**Kick-off: analytical balance with draught shield**

School, pharmacy and quality-control laboratories need an affordable bench balance for weighing small samples into a vessel. Draughts disturb the reading at this resolution, so the balance needs a closed chamber that the user can see into. We plan 3,000 a year, at a works cost of no more than €400. Our customers own class E2 weights.

**Weighing**
- At least 100 g including the vessel, in steps of 0.1 mg, with a repeatability of 0.2 mg, at 10 to 30 °C.
- 50 g placed 25 mm off centre changes the reading by no more than 0.3 mg.

**Handling**
- Takes flat-bottomed vessels up to 70 mm across and flasks up to 170 mm tall.
- Users reach in from the left, from the right or from above with a pipette. Each opening is at least 100 mm wide and takes no more than 5 N to open or close.
- Digits at least 14 mm high.
- The user levels it by hand on a bench up to 1° out of true.

**Bench space and carrying**
- No more than 240 mm wide, 450 mm deep and 360 mm high, with any door open and plugs left out of account.
- No more than 4.5 kg.

**Rough use and cleaning**
- A hand leaning on the pan with 20 N, anywhere, or shoving a door against its stop with 10 N, does no damage.
- The pan comes out without tools. Everything the user touches is wiped with 70% ethanol.
- 5 ml spilled in the chamber must not reach the weighing mechanism.

**Connections**
- Our standard 12 V DC adapter, barrel plug 5.5 x 2.1 mm.
- RS-232 through a nine-pin D-sub socket.

Please come back with a layout, the main choices and the risks you see.

---

**One part in a million**

100 g in steps of 0.1 mg is a million steps. Bonded strain gauges creep too much for that, so a coil in a magnet holds the load up and its current is the reading. I design for 120 g, so a 100 g weight can set the span with range to spare.

The load cases are 1.2 N on the pan, up to 30 mm off centre, and a 20 N hand anywhere on it.

**Why the coil gets a lever**

The coil has 600 turns, about 84 ohm, and gives an estimated 10 N/A. Carrying 100 g directly would take 0.98 / 10 = 98 mA and put 0.098² x 84 = 0.8 W of heat beside the magnet. I put a lever between them: 8 mm from pivot to load, 44 mm from pivot to coil, a ratio of 5.5. The current then runs from about -3 mA empty to 19 mA at 120 g, and the heat peaks at 0.019² x 84 = 0.03 W.

The magnet is samarium-cobalt. It loses about 0.03% per kelvin, a third or less of what neodymium loses. That is still 30 mg per kelvin at 100 g, so a temperature probe sits in the frame's bed under the magnet's steel cup and the reading is corrected.

**A cell built up, not carved from one block**

A one-piece cell, wire-eroded from a block, has no joints to slip, but its long machine time works against €400. I clamp beryllium copper strips, 0.1 mm thick, between plain aluminium parts.

Two V-shaped guides, their strips 50 mm apart, lead the hanger under the pan straight up and down. A load of 1.2 N at 30 mm becomes 36 / 50 = 0.72 N of push and pull in them. The frame's upper guide seats are two separate ears on 1.4 mm necks. A screw on disc springs draws each ear down, which trims the off-centre error. Tubes in the deck let a driver reach both screws once the chamber floor is out.

The lever hangs from an overhang, so its pivot strips are always in tension. A slit vane at its tail shifts an infrared beam on a split photodiode, and the servo brings it back to null. A window plate stops the tail 0.2 mm either way. Three screws hold the cell, all under its fixed end, so strain in the base does not reach the flexures.

**A hand on the pan**

The pan rests on a cone whose pin slides in the hanger on a preloaded spring. At 0.73 N/mm and 7 mm of preload, the cone stays put up to 5.1 N. Pressed in the middle, it then sinks 4.2 mm, and at 8.2 N the pan's rim lands on the chamber floor, which takes the rest. The pin's bushes are 43 mm apart at their middles. At a friction of 0.2 the pin would jam only under a load more than 43 / (2 x 0.2) = 107 mm off centre, and the rim is at 45 mm. Pressed at the rim, the same friction raises the landing load to about 8.2 / (1 - 45 / 107) = 14 N.

**Doors that stay inside the bench space**

A hinged side door 170 mm long would swing some 256 mm out from the centreline, beyond 240 mm of total width. A door lifted by 100 mm would reach 409 mm, over the 360 mm limit. So three panes of 3 mm glass, which ethanol cannot craze as it does acrylic, slide to the rear in slightly wider grooves.

A wide-open side door hangs out behind the shield. It weighs 2.8 N, its middle is 33 mm behind the rear support, and its front top corner lifts against the rail 52 mm ahead of that support. Friction up there acts 220 mm above the sill and adds to its own contact load. PTFE tape in the rails brings it down to about 0.1.

**Base, feet and bench**

The base is die-cast aluminium with 4 mm walls. In cast iron the plate alone would add about 1 kg, which breaks the 4.5 kg limit.

Three feet cannot rock: one fixed rubber foot behind and two M6 screw feet in front. The price is less support at the rear corners, so two stubs, 42 mm either side of the rear foot and 2 mm off the bench, catch a tilt.

**Spills, charge and keys**

A collar round the pan's shaft rises 1.9 mm above the floor. The two floor screws go into blind bosses, and what seeps under the floor drains at the rear. The driver tubes open 2 mm behind the floor's front edge, where liquid can creep in; they need plugs, which the model lacks. A touching seal on the shaft would add friction to the reading, so there is none.

Pan and floor are stainless steel. A spring earths the floor to the cell's cover, and the pan is bonded to its socket with conductive glue.

One polycarbonate foil covers the display's surround and six keys, leaving no gaps between keys to clean.

**How 3,000 a year are made**

- Housing, lower shield frame, rails, rear bar, handles and foot wheels: injection-moulded ABS. The housing has 2.5 mm walls and 1.5° of draft.
- Base: die cast, then seats and holes machined.
- Cell frame, hanger, lever, pivot bar: 6061 aluminium, milled from sawn lengths or cut blanks.
- Floor, cell cover, guard and stop plates: laser-cut sheet, with bends only in the cover.
- Pan: one press draw. Yoke, pole shoe, cone and socket: turned.
- Glass: cut, edges ground, doors drilled for their handles.

I buy the LCD, switches, spirit level, bushes, disc springs, temperature probe, optical cans, glide tape and sockets. The user adjusts the span with an E2 weight, which saves a built-in weight and its motor.

**Order of assembly**

1. Lay the yoke with magnet and pole shoe on the frame. Hang the lever with its coil, held in a jig. Centre the yoke on the coil with shims, tighten it and slide in its lid.
2. Add hanger, guard, coupling strip, guides, cone, stop and optics, then release the jig.
3. Screw the cell to the base, then the main board, then the cover.
4. Fit display, foil, lower shield frame and posts to the housing, and lower it over the cone.
5. Add earth spring, floor, pan, fixed panes, rails, rear bar and doors.
6. Trim the off-centre error with the floor out, then set the span.

**Check against the brief**

- Capacity: 120 g at 19 mA by calculation; to be tested.
- 0.1 mg steps, 0.2 mg repeatability, off-centre error, 10 to 30 °C: to be tested.
- Vessel width: met, the pan is flat over 77 mm for a 70 mm vessel. Height: met, 199 mm under the top door's knob for 170 mm.
- Openings: met, 121 mm at the sides and 123 mm on top, against 100 mm. Door force: estimated at up to 3.3 N, against 5 N; to be tested.
- Digits: met, 16 mm against 14 mm.
- Levelling: met. 1° needs 3.7 mm at one foot and each has 5 mm either way.
- Width: met, 212 mm of 240. Depth: met, 409 mm of 450 with the top door open. Height: met, under 328 mm of 360 with the front feet 5 mm out.
- Mass: met, 3.85 kg of 4.5.
- 20 N on the pan: the cell sees about 8 N in the middle and up to 14 N at the rim; cell, pan and floor to be tested. 10 N on a door stop: to be tested.
- Pan out without tools: it lifts off, but after a hard push the cone grips if friction exceeds tan 10° = 0.18, as dry brass on aluminium can. It needs a slippery coating or a blunter angle; to be tested.
- Ethanol on the ABS, the polycarbonate and the base's paint, and the 5 ml spill with the tubes plugged: to be tested.
- Ethanol on the spirit level: not met, it crazes the acrylic. Before release it must become one with a glass window in a metal case; the model still has the acrylic one.
- RS-232 socket: met, a nine-pin D-sub. Adapter: the opening is there, but the 5.5 x 2.1 mm socket isn't drawn yet and must go on the main board.
- Works cost: not costed; parts quotes and assembly times must confirm €400 before release. The built-up cell, the user's own weight and hand-moved doors serve it.

Weak spots still open: the pan's shaft is open to vapour and fine powder, so I must ask you which samples to expect. There is no transit lock, only a guard 0.15 mm from the hanger; a packing piece must hold the pan's cone, and a drop test prove it. The doors have neither latch nor gasket; if a draught shifts the reading, they need sealing strips. The tare key works two switches and will feel firm, at about 5 N; users must try it.

design.py (build123d, millimetres) builds the pieces and their assembly, and ends with product, the parts list, where each made piece names the folder of its shop programs. Its other words: bodies: what moves as one, the first standing still; joins: how the copies of a body hold; joints: a tree, each at 0 in the pose drawn; stops: copies that meet at the end of a range; loops: pins that close a linkage; springs: their two ends; order: each copy with the way it comes from, and how far; show: about six seconds of the product at work; comes_out: pulls right out; carries: the load of its use; yearly: how many are made in a year; spec: the ratings, loads, sizes and flows of such a product; aside: pushed off its place meanwhile; harnesses: wires and cables with their ends, holds and runs, cut to length. Part 1 of 2:

FILE: design.py
"""Analytical balance, 120 g x 0.1 mg: a force-compensation cell under a glass draft shield with three sliding doors."""
from functools import cache
from math import cos, radians, sin, tan

from build123d import *


# Housing; y = 0 is the front of the shield
WALL, DRAFT = 2.5, 1.5
BODY_X, BODY_REAR, LEDGE_Z = 106.5, 195.5, 76
TIER_X, TIER_REAR, DECK_Z = 99.5, 188, 83
CONSOLE_X, CONSOLE_FRONT, CONSOLE_BOW = 103.5, -106, 460
WAIST_Y, BROW_Y = (-8, 16), (3, 8)  # where the side swells out, and where the deck drops to the ledge
SLOPE, CREASE_Y = 22, -6
NOSE_Z, SKIRT_Z, RAMP_Y = 30, 45, (-8, 6)
PANEL = Plane((0, CREASE_Y, DECK_Z), x_dir=(1, 0, 0), z_dir=(0, -sin(radians(SLOPE)), cos(radians(SLOPE))))
PAN_Y, PAN_Z, PAN_D, PAN_T, PAN_R, PAN_RIM = 89, 101, 90, 0.6, 2.2, 4

# Keypad and display, in the plane of the panel
FOIL_T, EMBOSS, KEY_H = 0.3, 0.5, 12
KEY_SPAN, SMALL_SPAN = 15, 20  # the foil is free to give so far round each key, and further round the two small, stiff ones
KEYPAD_X, KEYPAD_TOP, KEYPAD_FRONT, KEYPAD_BOW = 93.5, -10, -97.5, 380
WINDOW_W, WINDOW_H, WINDOW_Y, LENS_T, LENS_LAP = 115, 30, -47, 1, 2.5
KEYS = {"on": (-72, -50.5, 12.5), "cal": (-45.5, -77, 22), "mode": (-20.5, -77, 22), "menu": (4.5, -77, 22),
        "tare": (37.5, -77, 38), "print": (72, -50.5, 12.5)}  # x, y, width
LEVEL_AT, LEVEL_D, LEVEL_Z = (80, -24), 13, 60
SWITCH_H, KEY_PLAY, KEY_TRAVEL, PCB_T = 10, 0.2, 0.3, 1.6
TARE_AT, TARE_SPAN, TARE_SWITCH_H = KEYS["tare"][:2], 10, 8.5  # the wide key presses a bar that lies on two switches
SINGLE_KEYS = {key: (x, y) for key, (x, y, _) in KEYS.items() if key != "tare"}
TARE_PAIR = [(TARE_AT[0] + s * TARE_SPAN, TARE_AT[1]) for s in (-1, 1)]
DISPLAY = PANEL.offset(EMBOSS - FOIL_T - KEY_PLAY - SWITCH_H - PCB_T)
DISPLAY_HOLES = [(s * x, y) for x, y in ((30, -23), (68, -67), (22, -88)) for s in (-1, 1)]
PILOT_D, PILOT_DEPTH = 1.8, 8.5
DISPLAY_OUTLINE = [(67, -16), (67, -32), (75, -40), (83, -40), (83, -60), (74, -60), (74, -92.5)]  # right half
SWITCH_PINS = [(x, y) for x in (-6.25, 6.25) for y in (-2.5, 2.5)]
LCD_PINS = [(2.54 * (k - 3), WINDOW_Y + 16.5) for k in range(7)]

# Base, feet and main board
BASE_T, TUB_X, TUB_Y, TUB_Z = 4, 56, (-36, 184), 12
PILLAR_Z, PILLAR_TOP = 63, 79  # cups in the pillars lead the housing down before it reaches the pan's cone
OUTRIGGERS, OUTRIGGER_Z = [(s * 42, 168) for s in (-1, 1)], 2  # clear of the bench until the balance tips
FLANGE_Z = SKIRT_Z + BASE_T
PILLARS = [(s * 86, y) for y in (28, 148) for s in (-1, 1)]
NOSE_SCREWS = [(s * 87, -72) for s in (-1, 1)]
FEET, FOOT_BOSS_Z, FOOT_TOP, REAR_FOOT, REAR_BOSS_Z = [(-82, -31), (82, -31)], 22, 40, (0, 166), 22
WHEEL_D, WHEEL_Z, FLUTES, HUB_Z, STUD_Z, FOOT_SEAT = 29, (4.5, 10), 30, 17, 6.5, 3.4
COVER_X, COVER_FLANGE, COVER_Y, COVER_Z, COVER_T, COVER_R, COVER_HOLE = 50, 67, (-3, 104), 77.3, 0.8, 1, 13
COVER_GAP, COVER_RELIEF, TUBE_Z = 0.3, 0.5, COVER_Z + 0.4  # the cover's end walls stand so far from its sides and the base; tubes under the deck reach down to its holes
LOOM_NOTCH_Y, LOOM_NOTCH_Z = -14, FLANGE_Z - 4.5
FOOT_TURNS = FOOT_BOSS_Z - HUB_Z  # M6 x 1
COVER_SCREWS = [(s * 61, y) for y in (18, 88) for s in (-1, 1)]
MAIN_AT, MAIN_W, MAIN_L = (0, 151.5, FLANGE_Z + 4), 136, 80
MAIN_HOLES = [(x, y) for x in (-62, 62) for y in (-34, 34)]
JACK_X, SERIAL_X = -45, 38  # DC barrel 5.5 x 2.1 and nine-pin D-sub for RS-232
NOTCH_Z, SERIAL_Z, SERIAL_PITCH = 68, 6.3, 2.77
SERIAL_PEGS = [(s * 12.5, -9.12) for s in (-1, 1)]
SERIAL_PINS = [(k * SERIAL_PITCH / 2, -7.7 if k % 2 else -10.54) for k in range(-4, 5)]
SPRING_AT, SPRING_D = (30, PAN_Y), 6

# Draft shield
SHIELD_X, SHIELD_L, RAIL_X, RAIL_Z, TOP_Z = 90, 178, 74, 295, 313
GLASS, ARRIS, GROOVE, GLUE_SLOT, LIP = 3, 0.4, 3.7, 3.4, 2
DOOR_X, FRONT_Y, REAR_Y = 86.5, 3.5, 174.5  # middles of the grooves
IN_X, OUT_X = DOOR_X - GROOVE / 2, DOOR_X + GROOVE / 2
SILL_Z, FLOOR_Z, FLOOR_T, LID_Z = 89, 92, 0.8, 306.5
LIP_ENDS, BLOCK_X, BLOCK_Y, BAR_Y = (27, 138), 68.5, 157, 165
STRIP_SLOTS = [(2, 24), (28, 49), (53, 62)]  # along the rear of the floor, each side of the middle
POST, POST_X, POST_Y, POST_TOP, PAD_T = 10, 77.5, 166, 300, 2.5
POSTS = [(-POST_X, POST_Y), (POST_X, POST_Y)]
FRAME_SCREWS, LARGE_WASHER_T = [(-76, 13), (76, 13)], 0.8
FLOOR_SCREWS = [(0, PAN_Y - 40), (0, PAN_Y + 40)]
COLLAR_D, CHIMNEY_D, DRAINS = 22, 8.2, (-12, 12)
GLIDE_W, GLIDE_T, GLIDE_Y = 3, 0.5, (7, 177)  # PTFE tape in the rails, so that a door that is wide open cannot wedge
HANDLE_Y, HANDLE_Z, HANDLE_L, HANDLE_H, KNOB_D = 35, 145, 57, 13.5, 9.5
KNOB_THREAD, KNOB_PITCH, KNOB_GRIP = 4, 0.75, 8
DOOR_FRONT, DOOR_L, DOOR_H, DOOR_PLAY = FRONT_Y + GLASS / 2, 170, 220, 1.2
GROOVE_TOP, PANE_X = SILL_Z + DOOR_H + DOOR_PLAY + GLIDE_T, DOOR_X + 1.25
ROOF = Plane((0, 0, GROOVE_TOP)).rotated((-0.17, 0, 0))  # a door's head play falls from 1.2, where cut glass carries the rail, to 0.7 at the post
LID_FRONT, LID_W, LID_L = 2.8, 163, 175
DOOR_TRAVEL, LID_TRAVEL = POST_Y - POST / 2 - KNOB_D / 2 - HANDLE_Y, BAR_Y - KNOB_D / 2 - HANDLE_Y

# Weighing cell; its origin is on the pan's axis at the lower guide, its +y points to the console
CELL_Z = 22
CELL = Location((0, PAN_Y, CELL_Z), (0, 0, 180))
CELL_X, CELL_H, BED_Z, FOOT_Y, FOOT_H = 38, 50, (6, 12), 108, 10
STRIP_T, STRIP_W, STRIP_PITCH, WASHER_T = 0.1, 7, 10, 0.5
COUPLING_Y, HANGER_Y, PIVOT_Y, COIL_Y, ANCHOR_Y, WALL_Y, TAIL_Y = 6, 12, 14, 58, 74, (82, 90), 102  # lever ratio 44 : 8
PIVOT_X, PIVOT_Z, ANCHOR_X, NOTCH_X, HANGER_X = 19, 32, 26, 22, 13
GALLOWS_Y, GALLOWS_Z, GALLOWS_GAP = (22, 30), 45, 14.5  # the wall from whose overhang the lever hangs, and half its notch
TIP_NECK, ROOT_NECK, LOWER_NECK = HANGER_Y + 2, ANCHOR_Y - 2, 16
GUIDE_T, LEVER_Z, LEVER_T, BEAM_X, NOSE_X = 3, 34, 6, 3, 3.5
TAIL_X, TAIL_T, TAIL_FROM = 2, 5, 88
LEVER_MID, NOTCH_FLOOR, HALF_PITCH = LEVER_Z + LEVER_T / 2, PIVOT_Z - 2, STRIP_PITCH / 2
PIVOT_BAR_T, SHOULDER_X, SHOULDER_T = 5.5, 10.5, 5
SHOULDER_Y, BAR_SCREWS = PIVOT_Y + PIVOT_BAR_T, [(s * 7, LEVER_MID) for s in (-1, 1)]
CELL_SCREWS = [(-31, 85.5), (31, 85.5), (0, 103)]  # three points under the fixed end, so that no strain of the base reaches the flexures
CORNER_SCREWS = [(s * 33.5, ANCHOR_Y + 2.5) for s in (-1, 1)]
EAR_NECK, EAR_BIAS, STACK_H, DRIVER_HOLE = 1.4, 0.08, 2.4, 6  # the guides' roots are milled so much too far apart; each ear's screw trims 0.08 either way, at 0.1 a turn
YOKE_D, YOKE_BORE, YOKE_H, YOKE_FLOOR, SHIELD_T = 42, 32.4, 19, 5, 1.5
MAGNET_D, MAGNET_H, POLE_D, POLE_H, REGISTER = 20, 6, 24, 5, 0.5
YOKE_SCREWS, YOKE_FLOAT = [(0, -7), (0, 7)], 4.5  # wide holes: the yoke is centred on the hung coil with three shims, then tightened
YOKE_LID_SCREWS = [(18.6 * cos(radians(a)), 18.6 * sin(radians(a))) for a in (120, 240)]
COIL_Z, COIL_H, COIL_ID, COIL_OD, COIL_SEAT, FORMER_T = 21.5, 6, 26.8, 31.2, 26.6, 0.8  # 600 turns, 84 ohm, 10 N/A: -3 mA empty, 19 mA at 120 g
STOP_PLAY, STOP_SIDE, STOP_T, STOP_SCREWS = 0.2, 0.3, 1, [(-18, 26), (18, 26)]
SWING = round(STOP_PLAY / (WALL_Y[1] + STOP_T - PIVOT_Y) / radians(1), 3)
VANE_Y, VANE_T, BEAM_Z, SLIT_H = 98, 0.5, 25, 0.6
HOLDER_X, HOLDER_L, HOLDER_TOP, CAN_D, CAN_L = (4, 9), 10, 29, 4.7, 5  # the optics have TO-18 cans
HOLDER_SCREWS = [(s * sum(HOLDER_X) / 2, VANE_Y - 2) for s in (-1, 1)]
DETECTOR_AT, DETECTOR_W, DETECTOR_L, SPACER_H = (0, 104), 60, 24, 3
DETECTOR_HOLES = [(-20.5, -1), (20.5, -1)]
CONE_Z, CONE_D, CONE_TIP, CONE_L = 83, 12, 8.5, 10  # 20 degrees included, so that the pan stays on under a load at its edge
SOCKET_D, SOCKET_FLANGE, SOCKET_T, HUB_D = 15, 28, 1, 7
PIN_D, PIN_PLAY, PIN_STUD, STUD_D, PIN_GRIP, CLIP_D, CLIP_T = 5, 0.03, 10, 4, 0.02, 4, 0.7  # E-clip DIN 6799
BUSH_D, BUSH_L, ARM_Y, ARM_Z, ARM_T = 7, 5, -6, 2, 7  # the pin slides in two PTFE-lined bushes at the hanger's ends, so that it cannot jam
HEAD_X, HEAD_Y, GUARD_PLAY, GUARD_T = 9, ARM_Y + 0.5, 0.15, 1.5  # the hanger's head stands in a window that stops it sideways and upward
GUARD_SCREWS = [(s * 30, sum(GALLOWS_Y) / 2) for s in (-1, 1)]
SLEEVE_D, SLEEVE_L, OVERLOAD_D = 7, 5, 9
OVERLOAD = round(PAN_Z - PAN_RIM - FLOOR_Z - FLOOR_T, 1)  # above 5 N the cone sinks on its spring until the pan's rim lands on the floor
COLLAR_Z, CONE_SHAFT = PAN_Z - PAN_T - SOCKET_T - OVERLOAD - 0.5, CONE_Z - CELL_Z - CELL_H
SENSOR_D, SENSOR_L, SENSOR_DEPTH = 3, 26, 26

ON_END = (Align.CENTER, Align.CENTER, Align.MIN)
CUT = Mode.SUBTRACT


def pad(x0, x1, y0, y1, z0, z1, draft=0.0, mode=Mode.ADD, r=0.0, plane=Plane.XY):
    """A block or pocket that narrows by its draft from z0 to z1."""
    with BuildSketch(plane.offset(z0)) as base:
        with Locations(((x0 + x1) / 2, (y0 + y1) / 2)):
            RectangleRounded(abs(x1 - x0), abs(y1 - y0), r) if r else Rectangle(abs(x1 - x0), abs(y1 - y0))
    return extrude(base.sketch, z1 - z0, taper=draft, mode=mode)


def pins(places, d, z0, z1, draft=0.0, mode=Mode.ADD, plane=Plane.XY):
    """Round bosses or holes that narrow by their draft from z0 to z1."""
    tip, start = d / 2 - abs(z1 - z0) * tan(radians(draft)), plane.offset(z0)
    turn = (0, 0, 0) if z1 > z0 else (180, 0, 0)
    with Locations(*[start * Pos(x, y) for x, y in places]):
        if draft:
            Cone(d / 2, tip, abs(z1 - z0), rotation=turn, align=ON_END, mode=mode)
        else:
            Cylinder(d / 2, abs(z1 - z0), rotation=turn, align=ON_END, mode=mode)


def tapped(places, d, pitch, z0, z1, plane=Plane.XY):
    """Blind threads from z0 to z1, drilled three pitches deeper."""
    pins(places, d, z0, z1, mode=CUT, plane=plane)
    pins(places, d - pitch, z0, z1 + 3 * pitch * (1 if z1 > z0 else -1), mode=CUT, plane=plane)


def turned(*profile):
    """A body of revolution about z from (r, z) corners."""
    with BuildPart() as body:
        with BuildSketch(Plane.XZ):
            Polygon(*profile, align=None)
        revolve(axis=Axis.Z)
    return body.part


def both_sides(half):
    return [*half, *[(-x, y) for x, y in reversed(half)]]


def facing(y):
    """The upright plane at y: its x and y are the piece's x and z, and it looks toward -y."""
    return Plane.XZ.offset(-y)


def near(sketch, *point):
    return sketch.vertices().sort_by_distance((*point, 0))[0]


@cache
def under_skirt(up=0.0):
    """All that lies under the skirt's edge, which drops toward the nose."""
    low, high = (RAMP_Y[0] - 0.4 * up, NOSE_Z + up), (RAMP_Y[1] - 0.4 * up, SKIRT_Z + up)
    with BuildPart() as under:
        with BuildSketch(Plane.YZ) as side:
            Polygon((-200, -60), (300, -60), (300, high[1]), high, low, (-200, low[1]), align=None)
            fillet(near(side, *low), 14 - up)
            fillet(near(side, *high), 6 + up)
        extrude(amount=200, both=True)
    return under.part


@cache
def hull(inset=0.0):
    """The housing as a solid, or the room that lies so far inside it."""
    nose, body, rear, front, bow = CONSOLE_X - inset, BODY_X - inset, BODY_REAR - inset, CONSOLE_FRONT + inset, CONSOLE_BOW - inset
    corner = front + bow - (bow ** 2 - nose ** 2) ** 0.5
    crease = (CREASE_Y + inset * tan(radians(SLOPE / 2)), DECK_Z - inset)
    brow, ledge = (BROW_Y[0] - inset / 2, DECK_Z - inset), (BROW_Y[1] - inset / 2, LEDGE_Z - inset)
    with BuildPart() as shell:
        with BuildSketch(Plane.XY.offset(NOSE_Z - 2)) as plan:
            with BuildLine():
                Polyline(*both_sides([(nose, corner), (nose, WAIST_Y[0]), (body, WAIST_Y[1]), (body, rear)]))
                ThreePointArc((-nose, corner), (0, front), (nose, corner))
            make_face()
            for x, y, r in ((nose, corner, 28 - inset), (nose, WAIST_Y[0], 40), (body, WAIST_Y[1], 40), (body, rear, 8 - inset)):
                fillet([near(plan, x, y), near(plan, -x, y)], r)
        extrude(amount=DECK_Z - NOSE_Z + 4, taper=DRAFT)
        with BuildSketch(Plane.YZ) as roof:
            Polygon((crease[0] - 120, crease[1] - 120 * tan(radians(SLOPE))), (-130, 0), (210, 0), (210, ledge[1]), ledge, brow, crease, align=None)
            for point, r in ((crease, 15 - inset), (brow, 5 - inset), (ledge, 3 + inset)):
                fillet(near(roof, *point), r)
        extrude(amount=120, both=True, mode=Mode.INTERSECT)
        top = shell.faces().filter_by(lambda face: face.normal_at().Z > 0.2)
        fillet([edge for edge in top.edges() if sum(edge in face.edges() for face in top) == 1], 3 - inset * 0.9)
    with BuildPart() as tier:
        pad(inset - TIER_X, TIER_X - inset, inset - 2, TIER_REAR - inset, LEDGE_Z - 6, DECK_Z - inset, 3, r=7 - inset)
        fillet(tier.edges().group_by(Axis.Z)[-1], 2.5 - inset * 0.7)
        add(shell.part)
    return tier.part


def keypad_plan(grow=0.0):
    half, top, front, bow = KEYPAD_X + grow, KEYPAD_TOP + grow, KEYPAD_FRONT - grow, KEYPAD_BOW + grow
    corner = front + bow - (bow ** 2 - half ** 2) ** 0.5
    with BuildSketch() as plan:
        with BuildLine():
            Polyline(*both_sides([(half, corner), (half, top)]))
            ThreePointArc((-half, corner), (0, front), (half, corner))
        make_face()
        fillet(plan.vertices().group_by(Axis.Y)[0], 28 + grow)
        fillet(plan.vertices().group_by(Axis.Y)[-1], 15 + grow)
    return plan.sketch


def socket_notches():
    """Openings in the rear skirt for the DC and serial sockets"""
    with BuildPart() as notches:
        for x, w in ((JACK_X, 14), (SERIAL_X, 37)):
            pad(x - w / 2, x + w / 2, BODY_REAR - 6, BODY_REAR + 6, SKIRT_Z - 1, NOTCH_Z, 3)
    return notches.part


def cell_places(places):
    return [(-x, PAN_Y - y) for x, y in places]


LEVEL = PANEL.from_local_coords(LEVEL_AT)
LEVEL_XY, CHIMNEYS = [(LEVEL.X, LEVEL.Y)], cell_places(CORNER_SCREWS)


def make_housing():
    inside = DECK_Z - WALL
    with BuildPart() as bosses:
        for x, y, z in [place.position for place in at(DISPLAY_HOLES, PCB_T, plane=DISPLAY)]:
            pad(x - 2.2, x + 2.2, y - 4.8, y + 2.2, z - 3, z + SWITCH_H, -0.6, r=2)
        split(bisect_by=DISPLAY.offset(PCB_T))
        pins(PILLARS, 7.5, PILLAR_Z, inside + 1, -1)
        pins(NOSE_SCREWS, 7.5, NOSE_Z + BASE_T, DECK_Z, -1)
        pins(FRAME_SCREWS, 6.5, inside - 7.5, inside + 1, -1)
        pins(LEVEL_XY, LEVEL_D + 3.5, LEVEL_Z - 2, DECK_Z, -1)
        add(hull(WALL / 2), mode=Mode.INTERSECT)
    with BuildPart() as housing:
        add(hull())
        add([hull(WALL), under_skirt(), socket_notches()], mode=CUT)
        add(bosses.part)
        pins(FLOOR_SCREWS, 7, DECK_Z, FLOOR_Z, 1)
        # Tubes from the cell's cover up through the deck keep spills and warm air out: for the pan, the corner-load screws and the earth spring
        for places, d, top in (([(0, PAN_Y)], COLLAR_D, COLLAR_Z), (CHIMNEYS, CHIMNEY_D, FLOOR_Z), ([SPRING_AT], SPRING_D + 4, FLOOR_Z - 2)):
            pins(places, d, DECK_Z, top, 0.5)
            pins(places, d, inside, TUBE_Z, 0.5)
        pins([(0, PAN_Y)], COLLAR_D - 3.5, TUBE_Z, COLLAR_Z, 0.5, CUT)
        pins(CHIMNEYS, CHIMNEY_D - 2.8, TUBE_Z, FLOOR_Z, 0.5, CUT)
        pins([SPRING_AT], SPRING_D + 0.8, TUBE_Z, FLOOR_Z - 4, 1, CUT)
        pins([SPRING_AT], SPRING_D - 0.06, FLOOR_Z - 4, FLOOR_Z, mode=CUT)  # grips the spring's upper coils
        pins(PILLARS, 2.9, PILLAR_Z, inside, 0.5, CUT)
        pins(NOSE_SCREWS, 2.9, NOSE_Z + BASE_T, NOSE_Z + 23, 0.5, CUT)
        pins(FLOOR_SCREWS, 2.45, FLOOR_Z, inside + 1.8, 0.5, CUT)  # blind, so that no spill follows the screws
        pins(FRAME_SCREWS, 2.4, DECK_Z, inside - 5.5, 0.5, CUT)
        pins(POSTS, 3.4, inside, DECK_Z, mode=CUT)
        pins(DISPLAY_HOLES, PILOT_D, PCB_T, PCB_T + PILOT_DEPTH, mode=CUT, plane=DISPLAY)
        pins(LEVEL_XY, LEVEL_D, LEVEL_Z, DECK_Z, -1, CUT)
        with BuildSketch(PANEL.offset(-FOIL_T)):
            add(keypad_plan(0.3))
        extrude(amount=1, dir=(0, 0, 1), mode=CUT)
        with BuildSketch(PANEL.offset(-FOIL_T - LENS_T)):
            with Locations((0, WINDOW_Y - 0.2)):
                RectangleRounded(WINDOW_W + 2 * LENS_LAP + 0.6, WINDOW_H + 2 * LENS_LAP + 1, 2)
        extrude(amount=2, dir=(0, 0, 1), mode=CUT)
        with BuildSketch(PANEL.offset(-WALL - 0.1)):
            with Locations((0, WINDOW_Y - 0.5)):
                RectangleRounded(WINDOW_W + 1, WINDOW_H + 1, 2)
            for x, y, w in KEYS.values():
                with Locations((x, y - 0.5)):
                    RectangleRounded(max(w, SMALL_SPAN), KEY_SPAN if w > SMALL_SPAN else SMALL_SPAN, 1.5)
        extrude(amount=3, dir=(0, 0, 1), mode=CUT)
    return housing.part


MAIN_SCREWS = [(x, MAIN_AT[1] + y) for x, y in MAIN_HOLES]


def base_tub(inset=0.0):
    with BuildPart() as tub:
        grow = 5 * bool(inset) * tan(radians(8)) - inset
        pad(-TUB_X - grow, TUB_X + grow, TUB_Y[0] - grow, TUB_Y[1] + grow, FLANGE_Z + 5 * bool(inset), TUB_Z + inset, 8, r=16 + grow)
        fillet(tub.edges().group_by(Axis.Z)[0], 7 - inset)
    return tub.part


def well_walls():
    """The bulkhead behind the cell and the rim round its front, on which the cover shuts."""
    with BuildPart() as bulkhead:
        pad(-TUB_X, TUB_X, COVER_Y[1] - 2.6, COVER_Y[1] + 1.8, TUB_Z + BASE_T - 1, FLANGE_Z, 1.5)
        add(base_tub(BASE_T / 2), mode=Mode.INTERSECT)
    with BuildPart() as rim:
        pad(-TUB_X - 0.5, TUB_X + 0.5, TUB_Y[0] + 1.5, 30, NOSE_Z + BASE_T - 1, FLANGE_Z, 2, r=6)
        pad(BASE_T - TUB_X - 0.3, TUB_X - BASE_T + 0.3, TUB_Y[0] + 5.2, 40, FLANGE_Z, NOSE_Z + BASE_T - 1, 2, CUT, r=2)
        pad(COVER_X, TUB_X + 2, LOOM_NOTCH_Y - 2.7, LOOM_NOTCH_Y + 2.7, FLANGE_Z, LOOM_NOTCH_Z, 5, CUT)
        add(under_skirt(1), mode=CUT)
    return [bulkhead.part, rim.part]


def make_base():
    floor, (bulkhead, rim) = TUB_Z + BASE_T, well_walls()
    with BuildPart() as base:
        add(hull(WALL + 0.6))
        add(under_skirt(), mode=CUT)
        add(base_tub())
        fillet(base.edges(Select.NEW), 1)
        add(under_skirt(BASE_T), mode=Mode.INTERSECT)
        add(base_tub(BASE_T), mode=CUT)
        for boss in ((PILLARS, 18, FLANGE_Z - 1, PILLAR_TOP), (cell_places(CELL_SCREWS), 10.5, floor - 1, CELL_Z), ([REAR_FOOT], 10.5, floor - 1, REAR_BOSS_Z),
                     (MAIN_SCREWS, 7.5, FLANGE_Z - 1, MAIN_AT[2]), (FEET, 13, NOSE_Z + 1, FOOT_BOSS_Z), (FEET, 13, NOSE_Z + 1, FOOT_TOP)):
            pins(*boss, 3)
            fillet(base.edges(Select.NEW), 0.6)
        pins(OUTRIGGERS, 7, TUB_Z + 2, OUTRIGGER_Z, 3)
        add(bulkhead)
        fillet(base.edges(Select.NEW), 0.6)
        add(rim)
        pins(PILLARS, 11.5, SKIRT_Z, PILLAR_Z - BASE_T, 3, CUT)
        fillet(base.edges(Select.LAST).group_by(Axis.Z)[-1], 0.6)
        pins(PILLARS, 10.4, PILLAR_TOP, PILLAR_Z, 3, CUT)
        pins(FEET, 6, FOOT_BOSS_Z, FOOT_TOP, mode=CUT)
        pins([REAR_FOOT], 4, TUB_Z, REAR_BOSS_Z, mode=CUT)
        pins(cell_places(CELL_SCREWS), 4.5, TUB_Z, CELL_Z, mode=CUT)
        pins(MAIN_SCREWS + COVER_SCREWS, 3, SKIRT_Z, MAIN_AT[2], mode=CUT)
        pins(PILLARS + NOSE_SCREWS, 4.5, NOSE_Z, PILLAR_Z, mode=CUT)
    return base.part


def make_foot_stud():  # M6 x 30, its head moulded into the wheel
    with BuildPart() as stud:
        with BuildSketch():
            RegularPolygon(5, 6, major_radius=False)
        extrude(amount=4)
        pins([(0, 0)], 6, 0, -30)
    return stud.part


STUD = Location((0, 0, STUD_Z), (180, 0, 0))


def make_foot_wheel():
    r, (low, high) = WHEEL_D / 2, WHEEL_Z
    with BuildPart() as wheel:
        add(turned((0, 0), (7.6, 0), (8.3, high - 2.5), (r - 2.6, high - 2.5), (r - 2.4, low), (r, low), (r - 0.15, high - 0.5),
                   (r - 0.6, high), (6, high), (5.8, HUB_Z), (0, HUB_Z)))
        pins([(p.position.X, p.position.Y) for p in PolarLocations(r + 0.2, FLUTES)], 1.7, low, high, -1.5, CUT)
        add(STUD * make_foot_stud(), mode=CUT)
    return wheel.part


def make_rubber_foot():
    return turned((2.15, 0), (10, 0), (8.5, -TUB_Z), (4.5, -TUB_Z), (4.5, -FOOT_SEAT), (2.15, -FOOT_SEAT))


COVER_BEND = COVER_R + COVER_T
COVER_TOP = (COVER_Y[0] + COVER_BEND * tan(radians(22.5)), COVER_Y[1] - COVER_BEND)  # between the bends of the end walls


def cover_nose(z):
    """Where the cover's front, which slopes at 45 degrees under the display board, passes the height z."""
    return COVER_Y[0] - (COVER_Z - z)


def make_cell_cover():
    t, rear, edge, eaves, foot = COVER_T, COVER_Y[1], FLANGE_Z + COVER_GAP, COVER_Z - COVER_BEND, FLANGE_Z + COVER_BEND
    with BuildPart() as ends:
        with BuildSketch(Plane.YZ) as section:
            with BuildLine():
                FilletPolyline((cover_nose(edge + t), edge + t), (COVER_Y[0], COVER_Z), (rear, COVER_Z), (rear, edge), radius=COVER_BEND)
                offset(amount=t, side=Side.RIGHT)
            make_face()
        extrude(amount=COVER_X - t - COVER_GAP, both=True)
        with BuildSketch(Plane.YZ):  # reliefs at the corners
            y = COVER_Y[0] - (COVER_TOP[0] - COVER_Y[0] + COVER_RELIEF) * cos(radians(45))
            z = COVER_Z - COVER_Y[0] + y
            Polygon((y - 2, z + 2), (y + z - eaves, eaves), (rear, eaves), (rear, z + 2), align=None)
        extrude(amount=COVER_X, both=True, mode=CUT)
        extrude(section.sketch, COVER_X - COVER_BEND, both=True)
    with BuildPart() as cover:
        with BuildSketch(facing(rear)) as hat:
            Polygon((0, COVER_Z), (0, COVER_Z - t), (COVER_X - t, COVER_Z - t), (COVER_X - t, FLANGE_Z), (COVER_FLANGE, FLANGE_Z),
                    (COVER_FLANGE, FLANGE_Z + t), (COVER_X, FLANGE_Z + t), (COVER_X, COVER_Z), align=None)
            for x, z, r in ((COVER_X, COVER_Z, t), (COVER_X - t, COVER_Z - t, 0), (COVER_X, FLANGE_Z + t, 0), (COVER_X - t, FLANGE_Z, t)):
                fillet(near(hat, x, z), COVER_R + r)
            mirror(about=Plane.YZ)
        extrude(amount=rear - cover_nose(foot), dir=(0, -1, 0))
        with BuildSketch(Plane.YZ):
            Polygon((cover_nose(foot), FLANGE_Z), (rear, FLANGE_Z), (rear, eaves), (COVER_TOP[1], eaves), (COVER_TOP[1], COVER_Z), (COVER_TOP[0], COVER_Z),
                    (COVER_TOP[0], eaves), (cover_nose(eaves), eaves), (cover_nose(foot), foot), align=None)
        extrude(amount=COVER_FLANGE, both=True, mode=Mode.INTERSECT)
        add(ends.part)
        pins(COVER_SCREWS, 3.6, FLANGE_Z, FLANGE_Z + t, mode=CUT)
        pins([(0, PAN_Y)], COVER_HOLE, COVER_Z - t, COVER_Z, mode=CUT)
        pins(CHIMNEYS, DRIVER_HOLE, COVER_Z - t, COVER_Z, mode=CUT)
    return cover.part


def key_pillows(z):
    with BuildPart() as pillows:
        for x, y, w in KEYS.values():
            pad(x - w / 2, x + w / 2, y - KEY_H / 2, y + KEY_H / 2, z, z + EMBOSS, 45, r=1.5)
    return pillows.part


def make_keypad():  # the keys are printed
    with BuildPart() as foil:
        with BuildSketch():
            add(keypad_plan())
            with Locations((0, WINDOW_Y)):
                RectangleRounded(WINDOW_W, WINDOW_H, 3, mode=CUT)
            with Locations(LEVEL_AT):
                Circle(LEVEL_D / 2 + 0.5, mode=CUT)
        extrude(amount=FOIL_T)
        add(key_pillows(FOIL_T))
        add(key_pillows(0), mode=CUT)
    return foil.part


def make_tare_bar():
    roof, ends = SWITCH_H - TARE_SWITCH_H, [(s * TARE_SPAN, 0) for s in (-1, 1)]
    with BuildPart() as bar:
        pad(-17.5, 17.5, -5, 5, 0, roof, 1, r=1.5)
        pad(-14.9, 14.9, -4.9, 4.9, 0, -3, 1, r=4.5)
        pins(ends, 7.3, -3, 0, 1, CUT)
        pad(-5, 5, -3.6, 3.6, -3, 0, 1, CUT, r=1)
    return bar.part


def make_lens():
    with BuildPart() as lens:
        with BuildSketch():
            RectangleRounded(WINDOW_W + 2 * LENS_LAP, WINDOW_H + 2 * LENS_LAP, 2)
        extrude(amount=LENS_T)
    return lens.part


def make_level():  # lies low in its well
    return turned((0, 0), (LEVEL_D / 2 - 0.15, 0), (LEVEL_D / 2 - 0.15, 6.5), (LEVEL_D / 2 - 0.65, 7), (0, 7))


def make_guide_frame():
    front, rear = FRONT_Y + GROOVE / 2, REAR_Y - GROOVE / 2
    with BuildPart() as frame:
        pad(-SHIELD_X, SHIELD_X, 0, SHIELD_L, DECK_Z, SILL_Z + 6, 1, r=1.5)
        pad(-OUT_X, OUT_X, FRONT_Y - GROOVE / 2, REAR_Y + GROOVE / 2, SILL_Z + 6, SILL_Z, 1, CUT)
        pad(-OUT_X + 0.3, OUT_X - 0.3, LIP, SHIELD_L - LIP, DECK_Z, SILL_Z - LIP, 1, CUT)
        pad(-IN_X, IN_X, front, LIP_ENDS[0], SILL_Z, FLOOR_Z + 2, 1)
        pad(-IN_X + LIP, IN_X - LIP, front + LIP, LIP_ENDS[0] + 1, FLOOR_Z + 2, SILL_Z, 1, CUT)
        pad(-BLOCK_X - 1, BLOCK_X + 1, BAR_Y + 0.5, rear, SILL_Z, FLOOR_Z + 2, 1)
        for s in (-1, 1):
            pad(s * IN_X, s * OUT_X, REAR_Y, SHIELD_L + 1, SILL_Z + 6, SILL_Z, 1, CUT)  # the door runs out at the rear
            pad(s * DOOR_X, s * (SHIELD_X + 1), *LIP_ENDS, SILL_Z + 6, SILL_Z + 2, 3, CUT)
            pad(s * (IN_X - LIP), s * IN_X, LIP_ENDS[0] - 1, BLOCK_Y + 1, SILL_Z, FLOOR_Z, 1)
            pad(s * BLOCK_X, s * IN_X, BLOCK_Y, rear, SILL_Z, FLOOR_Z + 2.5, 1)
            pad(s * (POST_X - 5.25), s * (POST_X + 5.25), POST_Y - 5.25, POST_Y + 5.25, FLOOR_Z + 2.5, SILL_Z, 1, CUT)
            for x0, x1 in STRIP_SLOTS:
                pad(s * x0, s * x1, BAR_Y + 2.7, rear - 2.2, FLOOR_Z + 2, SILL_Z, 1, CUT, r=1)
            pad(s * 64, s * 70.3, BAR_Y + 2.5, rear - 2, SILL_Z - LIP, FLOOR_Z, 1, CUT, r=1)  # coring
        pad(-70, 70, 20, BLOCK_Y - 5, SILL_Z - LIP, SILL_Z, mode=CUT, r=6)
        for x, y in CHIMNEYS:
            pad(x - 4.7, x + 4.7, y - 4.7, y + 15, SILL_Z - LIP, SILL_Z, mode=CUT, r=4)
        for x, y in POSTS:  # seats and ribs carry the posts' load to the deck
            pad(x - 5.2, x + 5.2, y - 5.2, y + 5.2, SILL_Z - LIP, DECK_Z, 1, r=2)
            pad(x - LIP / 2, x + LIP / 2, 1, SHIELD_L - 1, SILL_Z - LIP, DECK_Z, 1)
        for y in (POST_Y, rear):
            pad(-OUT_X - 0.5, OUT_X + 0.5, y - 0.7, y + 0.7, SILL_Z - LIP, DECK_Z, 1)
        for x in DRAINS:  # what seeps under the floor runs out at the rear
            pad(x - 3, x + 3, POST_Y - 2, SHIELD_L + 1, DECK_Z, DECK_Z + 1.2, 5, CUT)
        pins(FRAME_SCREWS, 7.5, SILL_Z - LIP, DECK_Z, 1)
        pins(POSTS + FRAME_SCREWS, 3.4, DECK_Z, SILL_Z, mode=CUT)
    return frame.part


FLOOR_OUTLINE = both_sides([(IN_X - LIP - 0.4, FRONT_Y + 4.2), (IN_X - LIP - 0.4, LIP_ENDS[0] + 0.4), (IN_X - 0.3, LIP_ENDS[0] + 0.4),
                            (IN_X - 0.3, BLOCK_Y - 0.4), (BLOCK_X - 0.4, BLOCK_Y - 0.4), (BLOCK_X - 0.4, BAR_Y)])


def make_floor():
    with BuildPart() as floor:
        with BuildSketch() as plan:
            Polygon(*FLOOR_OUTLINE, align=None)
            fillet(plan.vertices(), 0.6)
        extrude(amount=FLOOR_T)
        pins([(0, PAN_Y)], COLLAR_D + 0.8, 0, FLOOR_T, mode=CUT)
        pins(FLOOR_SCREWS, 3.6, 0, FLOOR_T, mode=CUT)
    return floor.part


def make_post():
    with BuildPart() as post:
        pad(-POST / 2, POST / 2, -POST / 2, POST / 2, 0, POST_TOP - SILL_Z, r=0.5)
        tapped([(0, 0)], 3, 0.5, 0, 11)
        tapped([(0, 0)], 3, 0.5, POST_TOP - SILL_Z, POST_TOP - SILL_Z - 11)
    return post.part


def rail_hollows():
    """What is open under the right rail: door groove, channel, slots for the panes and room for the post."""
    with BuildPart() as hollows:
        pad(IN_X, OUT_X, DOOR_FRONT - 0.5, SHIELD_L + 3, RAIL_Z, GROOVE_TOP, 0.5)
        split(bisect_by=ROOF, keep=Keep.BOTTOM)
        pad(RAIL_X + LIP, IN_X - LIP, FRONT_Y + 4, BLOCK_Y - LIP, RAIL_Z, LID_Z - LIP, 1)
        pad(RAIL_X - 3, PANE_X + 0.15, FRONT_Y - GLUE_SLOT / 2, FRONT_Y + GLUE_SLOT / 2, RAIL_Z, LID_Z - 0.3, 0.5)  # the slot's end sets the rail on the pane
        pad(RAIL_X - 3, DOOR_X, REAR_Y - GROOVE / 2, REAR_Y + GROOVE / 2, RAIL_Z, LID_Z - LIP, 0.5)
        pad(RAIL_X - 3, IN_X - LIP + 0.05, BLOCK_Y + 0.5, SHIELD_L + 3, RAIL_Z, POST_TOP, 0.5)
    return hollows.part


def rail_groove():
    """The top door's groove in the right rail, and the mouth of the front pane's slot."""
    with BuildPart() as groove:
        pad(LID_FRONT - 0.15, BLOCK_Y + 2, LID_Z - 0.1, LID_Z + GLASS + 0.5, RAIL_X - 3, IN_X - LIP, 0.5, plane=Plane.YZ)
        pad(FRONT_Y - GLUE_SLOT / 2, FRONT_Y + GLUE_SLOT / 2, LID_Z - 1, LID_Z + 0.2, RAIL_X - 3, IN_X - LIP, 0.5, plane=Plane.YZ)
    return groove.part


def make_right_rail():
    with BuildPart() as rail:
        pad(RAIL_X, SHIELD_X, 0, SHIELD_L, RAIL_Z, TOP_Z, 0.7, r=1.3)
        fillet(rail.edges().group_by(Axis.Z)[-1], 0.8)
        pad(RAIL_X - 3, IN_X - LIP + 0.15, BLOCK_Y, SHIELD_L + 3, TOP_Z, POST_TOP + PAD_T, 0.7, CUT)
        pad(RAIL_X - 3, IN_X - LIP, REAR_Y - GROOVE / 2, SHIELD_L + 3, POST_TOP, POST_TOP + PAD_T, mode=CUT)
        add([rail_hollows(), rail_groove()], mode=CUT)
        pins(POSTS[1:], 3.4, POST_TOP, POST_TOP + PAD_T, mode=CUT)
    return rail.part


def make_left_rail():
    return mirror(make_right_rail(), Plane.YZ)


def make_glide():
    with BuildPart() as tape:
        pad(-GLIDE_W / 2, GLIDE_W / 2, *GLIDE_Y, 0, GLIDE_T)
    return tape.part


BAR_TOP, HEAD_SINK = LID_Z - 0.3, 2.3  # the screws' heads lie well under the top door


def make_rear_bar():
    end, tab = POST_X - POST / 2 - 0.3, IN_X - LIP - 0.3
    with BuildPart() as bar:
        pad(-end, end, BAR_Y, SHIELD_L, BAR_TOP, RAIL_Z, 0.7)
        for s in (-1, 1):
            pad(s * (end - 1), s * tab, POST_Y - 5, SHIELD_L, BAR_TOP, POST_TOP + PAD_T, 0.7)
        pad(-tab - 1, tab + 1, REAR_Y - GROOVE / 2, REAR_Y + GROOVE / 2, RAIL_Z, LID_Z - LIP, 0.5, CUT)
        pad(LIP - end, end - LIP, BAR_Y + LIP, REAR_Y - GROOVE / 2 - LIP, RAIL_Z, LID_Z - LIP, 1, CUT)
        pins(POSTS, 7.3, BAR_TOP, BAR_TOP - HEAD_SINK, 1, CUT)
        pins(POSTS, 3.4, POST_TOP + PAD_T, BAR_TOP, mode=CUT)
    return bar.part


# Panes: width, height, and the hole for the handle
FRONT_PANE = (2 * PANE_X, BAR_TOP - SILL_Z, None)
REAR_PANE = (2 * IN_X - 0.8, LID_Z - LIP - SILL_Z - 0.5, None)
SIDE_DOOR = (DOOR_L, DOOR_H, (HANDLE_Y - DOOR_FRONT - DOOR_L / 2, HANDLE_Z - SILL_Z))
TOP_DOOR = (LID_W, LID_L, (0, HANDLE_Y - LID_FRONT))
GLASS_HOLE = 5.5


def pane(width, height, hole):
    with BuildPart() as glass:
        pad(-width / 2, width / 2, 0, height, 0, GLASS)
        chamfer(glass.edges().filter_by(Plane.XY), ARRIS)
        if hole:
            pins([hole], GLASS_HOLE, 0, GLASS, mode=CUT)
    return glass.part


def make_front_pane():
    return pane(*FRONT_PANE)


def make_rear_pane():
    return pane(*REAR_PANE)


def make_side_door():
    return pane(*SIDE_DOOR)


def make_top_door():
    return pane(*TOP_DOOR)


def make_handle():
    end = HANDLE_L / 2
    with BuildPart() as handle:
        with BuildSketch():
            with BuildLine():
                ThreePointArc((-end, -4), (0, -4.6), (end, -4))
                Line((end, -4), (end, 4))
                ThreePointArc((end, 4), (0, 4.6), (-end, 4))
                Line((-end, 4), (-end, -4))
            make_face()
        extrude(amount=HANDLE_H + 1, taper=8)
        with BuildSketch(Plane.XZ):
            with Locations((0, HANDLE_H - 150)):
                Circle(150)
        extrude(amount=6, both=True, mode=Mode.INTERSECT)
        fillet(handle.edges().filter_by(lambda e: e.center().Z > 1), 0.8)
        for s in (-1, 1):
            pad(s * 4.5, s * (end - 1.8), -2.5, 2.5, 0, 9.5, 7, CUT)
        pins([(0, 0)], KNOB_THREAD, 0, KNOB_GRIP + 1, mode=CUT)
        pins([(0, 0)], 3, KNOB_GRIP + 1, HANDLE_H - 2, 4, CUT)
    return handle.part


def make_knob():
    r, stud, neck, tip = KNOB_D / 2, KNOB_THREAD / 2, GLASS - 0.6, GLASS + KNOB_GRIP
    return turned((0, -6), (r - 0.8, -6), (r - 0.15, -5.4), (r, 0), (2.55, 0), (2.5, neck), (stud, neck), (stud, tip - 0.3), (stud - 0.3, tip),
                  (0.85, tip), (0.7, -3.5), (0, -3.5))


PAN_LINE = [(0, 0), (PAN_D / 2 - 5.5, 0), (PAN_D / 2 - 1.8, 3.2), (PAN_D / 2 + 1, -2 * PAN_RIM), (PAN_D / 2 + 15, -2 * PAN_RIM)]


def pan_side(under):
    """All that lies under the pan's upper face, or under its lower face."""
    with BuildLine() as section:
        FilletPolyline(*PAN_LINE, radius=PAN_R)
    line = section.wire().offset_2d(PAN_T, side=Side.RIGHT, closed=False) if under else section.wire()
    ends = line.vertices().sort_by(Axis.X)
    with BuildPart() as body:
        with BuildSketch(Plane.XZ):
            with BuildLine():
                add(line)
                Polyline(ends[0], (0, -25), (ends[-1].X, -25), ends[-1])
            make_face()
        revolve(axis=Axis.Z)
    return body.part


def make_pan():
    with BuildPart() as pan:
        add(pan_side(False))
        add(pan_side(True), mode=CUT)
        split(bisect_by=Plane.XY.offset(-PAN_RIM))
    return pan.part


SOCKET_H = PAN_Z - PAN_T - CONE_Z


def make_pan_socket():
    hub, flange = SOCKET_D / 2, SOCKET_FLANGE / 2
    return turned((CONE_D / 2, 0), (hub - 0.5, 0), (hub, 0.5), (hub, SOCKET_H - SOCKET_T), (flange, SOCKET_H - SOCKET_T), (flange, SOCKET_H), (CONE_TIP / 2, SOCKET_H), (CONE_TIP / 2, CONE_L))


CONE_H, CONE_TAPER = CONE_L - 1, (CONE_D - CONE_TIP) / CONE_L
PIN_L = CELL_H + CONE_SHAFT - SLEEVE_L


def make_pan_cone():
    bore, sleeve = STUD_D / 2, SLEEVE_D / 2
    return turned((bore, 0.2 - SLEEVE_L), (bore + 0.2, -SLEEVE_L), (sleeve - 0.3, -SLEEVE_L), (sleeve, 0.3 - SLEEVE_L), (sleeve, 0), (CONE_D / 2, 0), ((CONE_D - CONE_TAPER * CONE_H) / 2, CONE_H), (bore, CONE_H))


def make_cone_pin():
    r, stud, top, groove = (PIN_D - PIN_PLAY) / 2, (STUD_D + PIN_GRIP) / 2, PIN_L + PIN_STUD, ARM_Z - CLIP_T
    return turned((0, 0), (r - 0.3, 0), (r, 0.3), (r, groove), (CLIP_D / 2, groove), (CLIP_D / 2, ARM_Z + 0.05), (r, ARM_Z + 0.05), (r, PIN_L), (stud, PIN_L),
                  (stud, top - 0.4), (stud - 0.4, top), (0, top))


def make_clip():
    with BuildPart() as clip:
        add(make_ring(CLIP_D, 9, CLIP_T))
        pad(-0.42 * CLIP_D, 0.42 * CLIP_D, 0, 5, 0, CLIP_T, mode=CUT)
    return clip.part


def make_overload_spring():  # 5 N as fitted, three times pan and full load
    return make_ring(OVERLOAD_D - 1.4, OVERLOAD_D, CONE_SHAFT)


# Section of the cell frame (y, z): bed, foot, anchor wall with its slit ear, and the gallows that the lever hangs from
FRAME_SECTION = [(GALLOWS_Y[0], BED_Z[0]), (ANCHOR_Y, BED_Z[0]), (ANCHOR_Y, 0), (FOOT_Y, 0), (FOOT_Y, FOOT_H), (WALL_Y[1], FOOT_H),
                 (WALL_Y[1], CELL_H), (ANCHOR_Y, CELL_H), (ANCHOR_Y, CELL_H - 5), (WALL_Y[0], CELL_H - 5),
                 (WALL_Y[0], CELL_H - EAR_NECK), (WALL_Y[0] + 4, CELL_H - EAR_NECK), (WALL_Y[0] + 4, CELL_H - 9),
                 (ANCHOR_Y, CELL_H - 9), (ANCHOR_Y, CELL_H - 15), (WALL_Y[0], CELL_H - 15), (WALL_Y[0], BED_Z[1]), (GALLOWS_Y[1], BED_Z[1]),
                 (GALLOWS_Y[1], GALLOWS_Z), (PIVOT_Y, GALLOWS_Z), (PIVOT_Y, PIVOT_Z + 2), (GALLOWS_Y[0], PIVOT_Z + 2)]
ANCHORS = [(s * ANCHOR_X, ROOT_NECK + HALF_PITCH) for s in (-1, 1)]
PIVOT_HOLES, BAR_HOLES = [[(s * PIVOT_X, PIVOT_Z + dz) for s in (-1, 1)] for dz in (HALF_PITCH, -HALF_PITCH)]
YOKE_HOLES = [(x, COIL_Y + y) for x, y in YOKE_SCREWS]
DETECTOR_SCREWS = [(x, DETECTOR_AT[1] + y) for x, y in DETECTOR_HOLES]
SENSOR_AT = (COIL_Y, sum(BED_Z) / 2)


def make_cell_frame():
    with BuildPart() as frame:
        with BuildSketch(Plane.YZ):
            Polygon(*FRAME_SECTION, align=None)
        extrude(amount=CELL_X, both=True)
        pad(-NOTCH_X, NOTCH_X, ANCHOR_Y - 1, WALL_Y[1] + 1, NOTCH_FLOOR, CELL_H, mode=CUT)
        pad(-GALLOWS_GAP, GALLOWS_GAP, PIVOT_Y - 1, GALLOWS_Y[1] + 1, NOTCH_FLOOR, CELL_H, mode=CUT)
        pins(ANCHORS, 2.5, CELL_H - 5, CELL_H, mode=CUT)
        tapped(ANCHORS, 2.5, 0.45, 0, 5.5)
        tapped(GUARD_SCREWS, 2.5, 0.45, GALLOWS_Z, GALLOWS_Z - 5.5)
        pins(CORNER_SCREWS, 2.9, CELL_H - 5, CELL_H, mode=CUT)
        pins(CORNER_SCREWS, 2.5, CELL_H - 15, CELL_H - 9, mode=CUT)
        tapped(CELL_SCREWS[:2], 4, 0.7, 0, 8)
        pins(CELL_SCREWS[2:], 4, 0, FOOT_H, mode=CUT)
        pins(YOKE_HOLES, YOKE_FLOAT, *BED_Z, mode=CUT)
        pins(DETECTOR_SCREWS, 2.5, 0, FOOT_H, mode=CUT)
        pins(HOLDER_SCREWS, 2.9, 0, FOOT_H, mode=CUT)
        tapped(PIVOT_HOLES, 2.5, 0.45, 0, -5.5, facing(PIVOT_Y))
        pins(STOP_SCREWS, 2.5, 0, 8, mode=CUT, plane=facing(WALL_Y[1]))
        pins([SENSOR_AT], SENSOR_D + 0.1, CELL_X, CELL_X - SENSOR_DEPTH, mode=CUT, plane=Plane.YZ)
    return frame.part


HANGER_SECTION = [(COUPLING_Y, 0), (HANGER_Y, 0), (HANGER_Y, CELL_H), (ARM_Y, CELL_H), (ARM_Y, CELL_H - ARM_T), (COUPLING_Y, CELL_H - ARM_T),
                  (COUPLING_Y, ARM_Z + BUSH_L), (ARM_Y, ARM_Z + BUSH_L), (ARM_Y, ARM_Z), (COUPLING_Y, ARM_Z)]
HANGER_WINDOW, HANGER_R = (5.5, LOWER_NECK - 2, CELL_H - 8), 2.2  # half width, from and to
TIP_HOLE, HEAD_Z = [(0, TIP_NECK - HALF_PITCH)], GALLOWS_Z - GUARD_PLAY

def make_hanger():
    half, low, high = HANGER_WINDOW
    with BuildPart() as hanger:
        with BuildSketch(Plane.YZ):
            Polygon(*HANGER_SECTION, align=None)
        extrude(amount=HANGER_X, both=True)
        split(bisect_by=Plane.XY.offset(HEAD_Z), keep=Keep.BOTTOM)
        pad(-HEAD_X, HEAD_X, HEAD_Y, HANGER_Y, HEAD_Z, CELL_H, r=HANGER_R)
        pad(-half, half, low, high, 0, COUPLING_Y - HANGER_Y, mode=CUT, r=HANGER_R, plane=facing(COUPLING_Y))
        pins([(0, 0)], BUSH_D, 0, CELL_H, mode=CUT)
        pins(TIP_HOLE, 2.5, high, CELL_H, mode=CUT)
        tapped(TIP_HOLE, 2.5, 0.45, 0, 5.5)
        pins([(0, LOWER_NECK - HALF_PITCH)], 2.5, 0, COUPLING_Y - HANGER_Y, mode=CUT, plane=facing(COUPLING_Y))
    return hanger.part


def make_hanger_guard():
    side, tip = HEAD_X + 7, TIP_NECK + 2
    with BuildPart() as guard:
        with BuildSketch() as plan:
            Polygon(*both_sides([(side, HEAD_Y - 4), (CELL_X - 3, PIVOT_Y + 2), (CELL_X - 3, GALLOWS_Y[1]), (side + 2, GALLOWS_Y[1]), (HEAD_X, tip)]), align=None)
            fillet(plan.vertices(), 2)
        extrude(amount=GUARD_T, dir=(0, 0, 1))
        pad(-HEAD_X - GUARD_PLAY, HEAD_X + GUARD_PLAY, HEAD_Y - GUARD_PLAY, HANGER_Y + GUARD_PLAY, 0, GUARD_T, mode=CUT, r=HANGER_R)
        pins(GUARD_SCREWS, 3.4, 0, GUARD_T, mode=CUT)
    return guard.part


GUIDE_HOLES = [(0, TIP_NECK + HALF_PITCH)] + [(s * ANCHOR_X, ROOT_NECK - HALF_PITCH) for s in (-1, 1)]


def guide_plan():
    tip, root = TIP_NECK + 2, ROOT_NECK - 2
    half = [(4.5, tip), (ANCHOR_X + 4.5, root - 8), (ANCHOR_X + 4.5, root), (ANCHOR_X - 4.5, root), (ANCHOR_X - 4.5, root - 6)]
    with BuildSketch() as plan:
        Polygon(*half, (0, tip + 11), *both_sides(half)[len(half):], align=None)
        fillet(plan.vertices(), 1.5)
    return plan.sketch


def make_guide():
    with BuildPart() as guide:
        extrude(guide_plan(), GUIDE_T, dir=(0, 0, 1))
        pins(GUIDE_HOLES, 2.5, 0, GUIDE_T, mode=CUT)
    return guide.part


def lever_plan(stock=0.0):
    nose, seat, back = COUPLING_Y - stock, SHOULDER_Y - stock, SHOULDER_Y + SHOULDER_T
    with BuildSketch() as plan:
        Polygon(*both_sides([(NOSE_X, nose), (NOSE_X, seat), (SHOULDER_X, seat), (SHOULDER_X, back), (BEAM_X, back), (BEAM_X, TAIL_Y)]), align=None)
        fillet(plan.vertices().filter_by(lambda v: v.Y == back and abs(v.X) == BEAM_X), 1)
        with Locations((0, COIL_Y)):
            Circle(HUB_D / 2 + 0.5)
    return plan.sketch


def make_lever():
    middle = LEVER_T / 2
    with BuildPart() as lever:
        extrude(lever_plan(), LEVER_T, dir=(0, 0, 1))
        split(bisect_by=facing(TAIL_FROM))
        pad(-TAIL_X, TAIL_X, TAIL_FROM, TAIL_Y, middle - TAIL_T / 2, middle + TAIL_T / 2)
        pins([(0, COIL_Y)], 2.9, 0, LEVER_T, mode=CUT)
        pins([(x, middle) for x, _ in BAR_SCREWS], 2.9, 0, -SHOULDER_T, mode=CUT, plane=facing(SHOULDER_Y))
        tapped([(0, middle)], 2.5, 0.45, 0, -5.5, facing(COUPLING_Y))
        pins([(VANE_Y, middle)], 2.5, -TAIL_X, TAIL_X, mode=CUT, plane=Plane.YZ)
    return lever.part


def pivot_bar_plan():
    end, low, top, slot = PIVOT_X + 4, PIVOT_Z - STRIP_PITCH / 2 - 3, LEVER_Z + LEVER_T, NOSE_X + 0.4
    with BuildSketch() as plan:
        Polygon(*both_sides([(end, low), (end, PIVOT_Z - 2), (SHOULDER_X, PIVOT_Z - 2), (SHOULDER_X, top), (slot, top), (slot, LEVER_Z - 0.8)]), align=None)
        fillet(plan.vertices(), 0.6)
    return plan.sketch


def make_pivot_bar():  # reaches under the gallows, so that the lever hangs and its pivot flexures are in tension
    with BuildPart() as bar:
        extrude(pivot_bar_plan(), PIVOT_BAR_T, dir=(0, 0, 1))
        pins(BAR_HOLES + BAR_SCREWS, 2.5, 0, PIVOT_BAR_T, mode=CUT)
    return bar.part


def strip_plan(*necks):
    """A flexure along y: a screw hole at each end and a waist at each neck."""
    ends = (necks[0] - HALF_PITCH, necks[-1] + HALF_PITCH)
    with BuildSketch() as plan:
        with Locations((0, sum(ends) / 2)):
            RectangleRounded(STRIP_W, ends[1] - ends[0] + 6, 1)
        with Locations(*[(s * STRIP_W / 2, y) for y in necks for s in (-1, 1)]):
            Circle(1.8, mode=CUT)
        with Locations(*[(0, y) for y in ends]):
            Circle(1.4, mode=CUT)
    return plan.sketch


def make_flexure():
    with BuildPart() as strip:
        extrude(strip_plan(0), STRIP_T)
    return strip.part


def make_coupling():
    with BuildPart() as strip:
        extrude(strip_plan(LOWER_NECK, PIVOT_Z), STRIP_T)
    return strip.part


def make_yoke():
    r, seat = YOKE_D / 2, MAGNET_D / 2 + 0.05
    with BuildPart() as yoke:
        add(turned((0, 0), (r - 0.5, 0), (r, 0.5), (r, YOKE_H), (YOKE_BORE / 2, YOKE_H), (YOKE_BORE / 2, YOKE_FLOOR), (seat, YOKE_FLOOR),
                   (seat, YOKE_FLOOR - REGISTER), (0, YOKE_FLOOR - REGISTER)))
        pins(YOKE_SCREWS, 3, 0, YOKE_FLOOR, mode=CUT)
        tapped(YOKE_LID_SCREWS, 2.5, 0.45, YOKE_H, YOKE_H - 4.5)
    return yoke.part


def make_magnet():  # Sm2Co17 with a remanence of 1.0 T or more
    return turned((0, 0), (MAGNET_D / 2, 0), (MAGNET_D / 2, MAGNET_H), (0, MAGNET_H))


def make_pole_shoe():
    seat = MAGNET_D / 2 + 0.05
    return turned((0, REGISTER), (seat, REGISTER), (seat, 0), (POLE_D / 2, 0), (POLE_D / 2, POLE_H), (0, POLE_H))


def make_yoke_lid():
    with BuildPart() as lid:
        with BuildSketch():
            Circle(YOKE_D / 2 + 1.5)
            SlotArc(Edge.make_line((0, 0), (YOKE_D, 0)), 10, mode=CUT)  # slides in round the coil's hub and leads
        extrude(amount=SHIELD_T)
        pins(YOKE_LID_SCREWS, 2.9, 0, SHIELD_T, mode=CUT)
    return lid.part


FORMER_H, LEAD_IN = LEVER_Z - COIL_Z, 0.4


def make_former():
    r, roof = COIL_SEAT / 2, COIL_H + 1
    return turned((r - FORMER_T, -FORMER_T), (COIL_OD / 2, -FORMER_T), (COIL_OD / 2, 0), (r, 0), (r, roof + 1 - LEAD_IN), (r - LEAD_IN, roof + 1), (HUB_D / 2, roof + 1), (HUB_D / 2, FORMER_H),
                  (1.25, FORMER_H), (1.25, roof), (r - FORMER_T, roof))


def make_coil():
    return turned((COIL_ID / 2, 0), (COIL_OD / 2, 0), (COIL_OD / 2, COIL_H), (COIL_ID / 2, COIL_H))
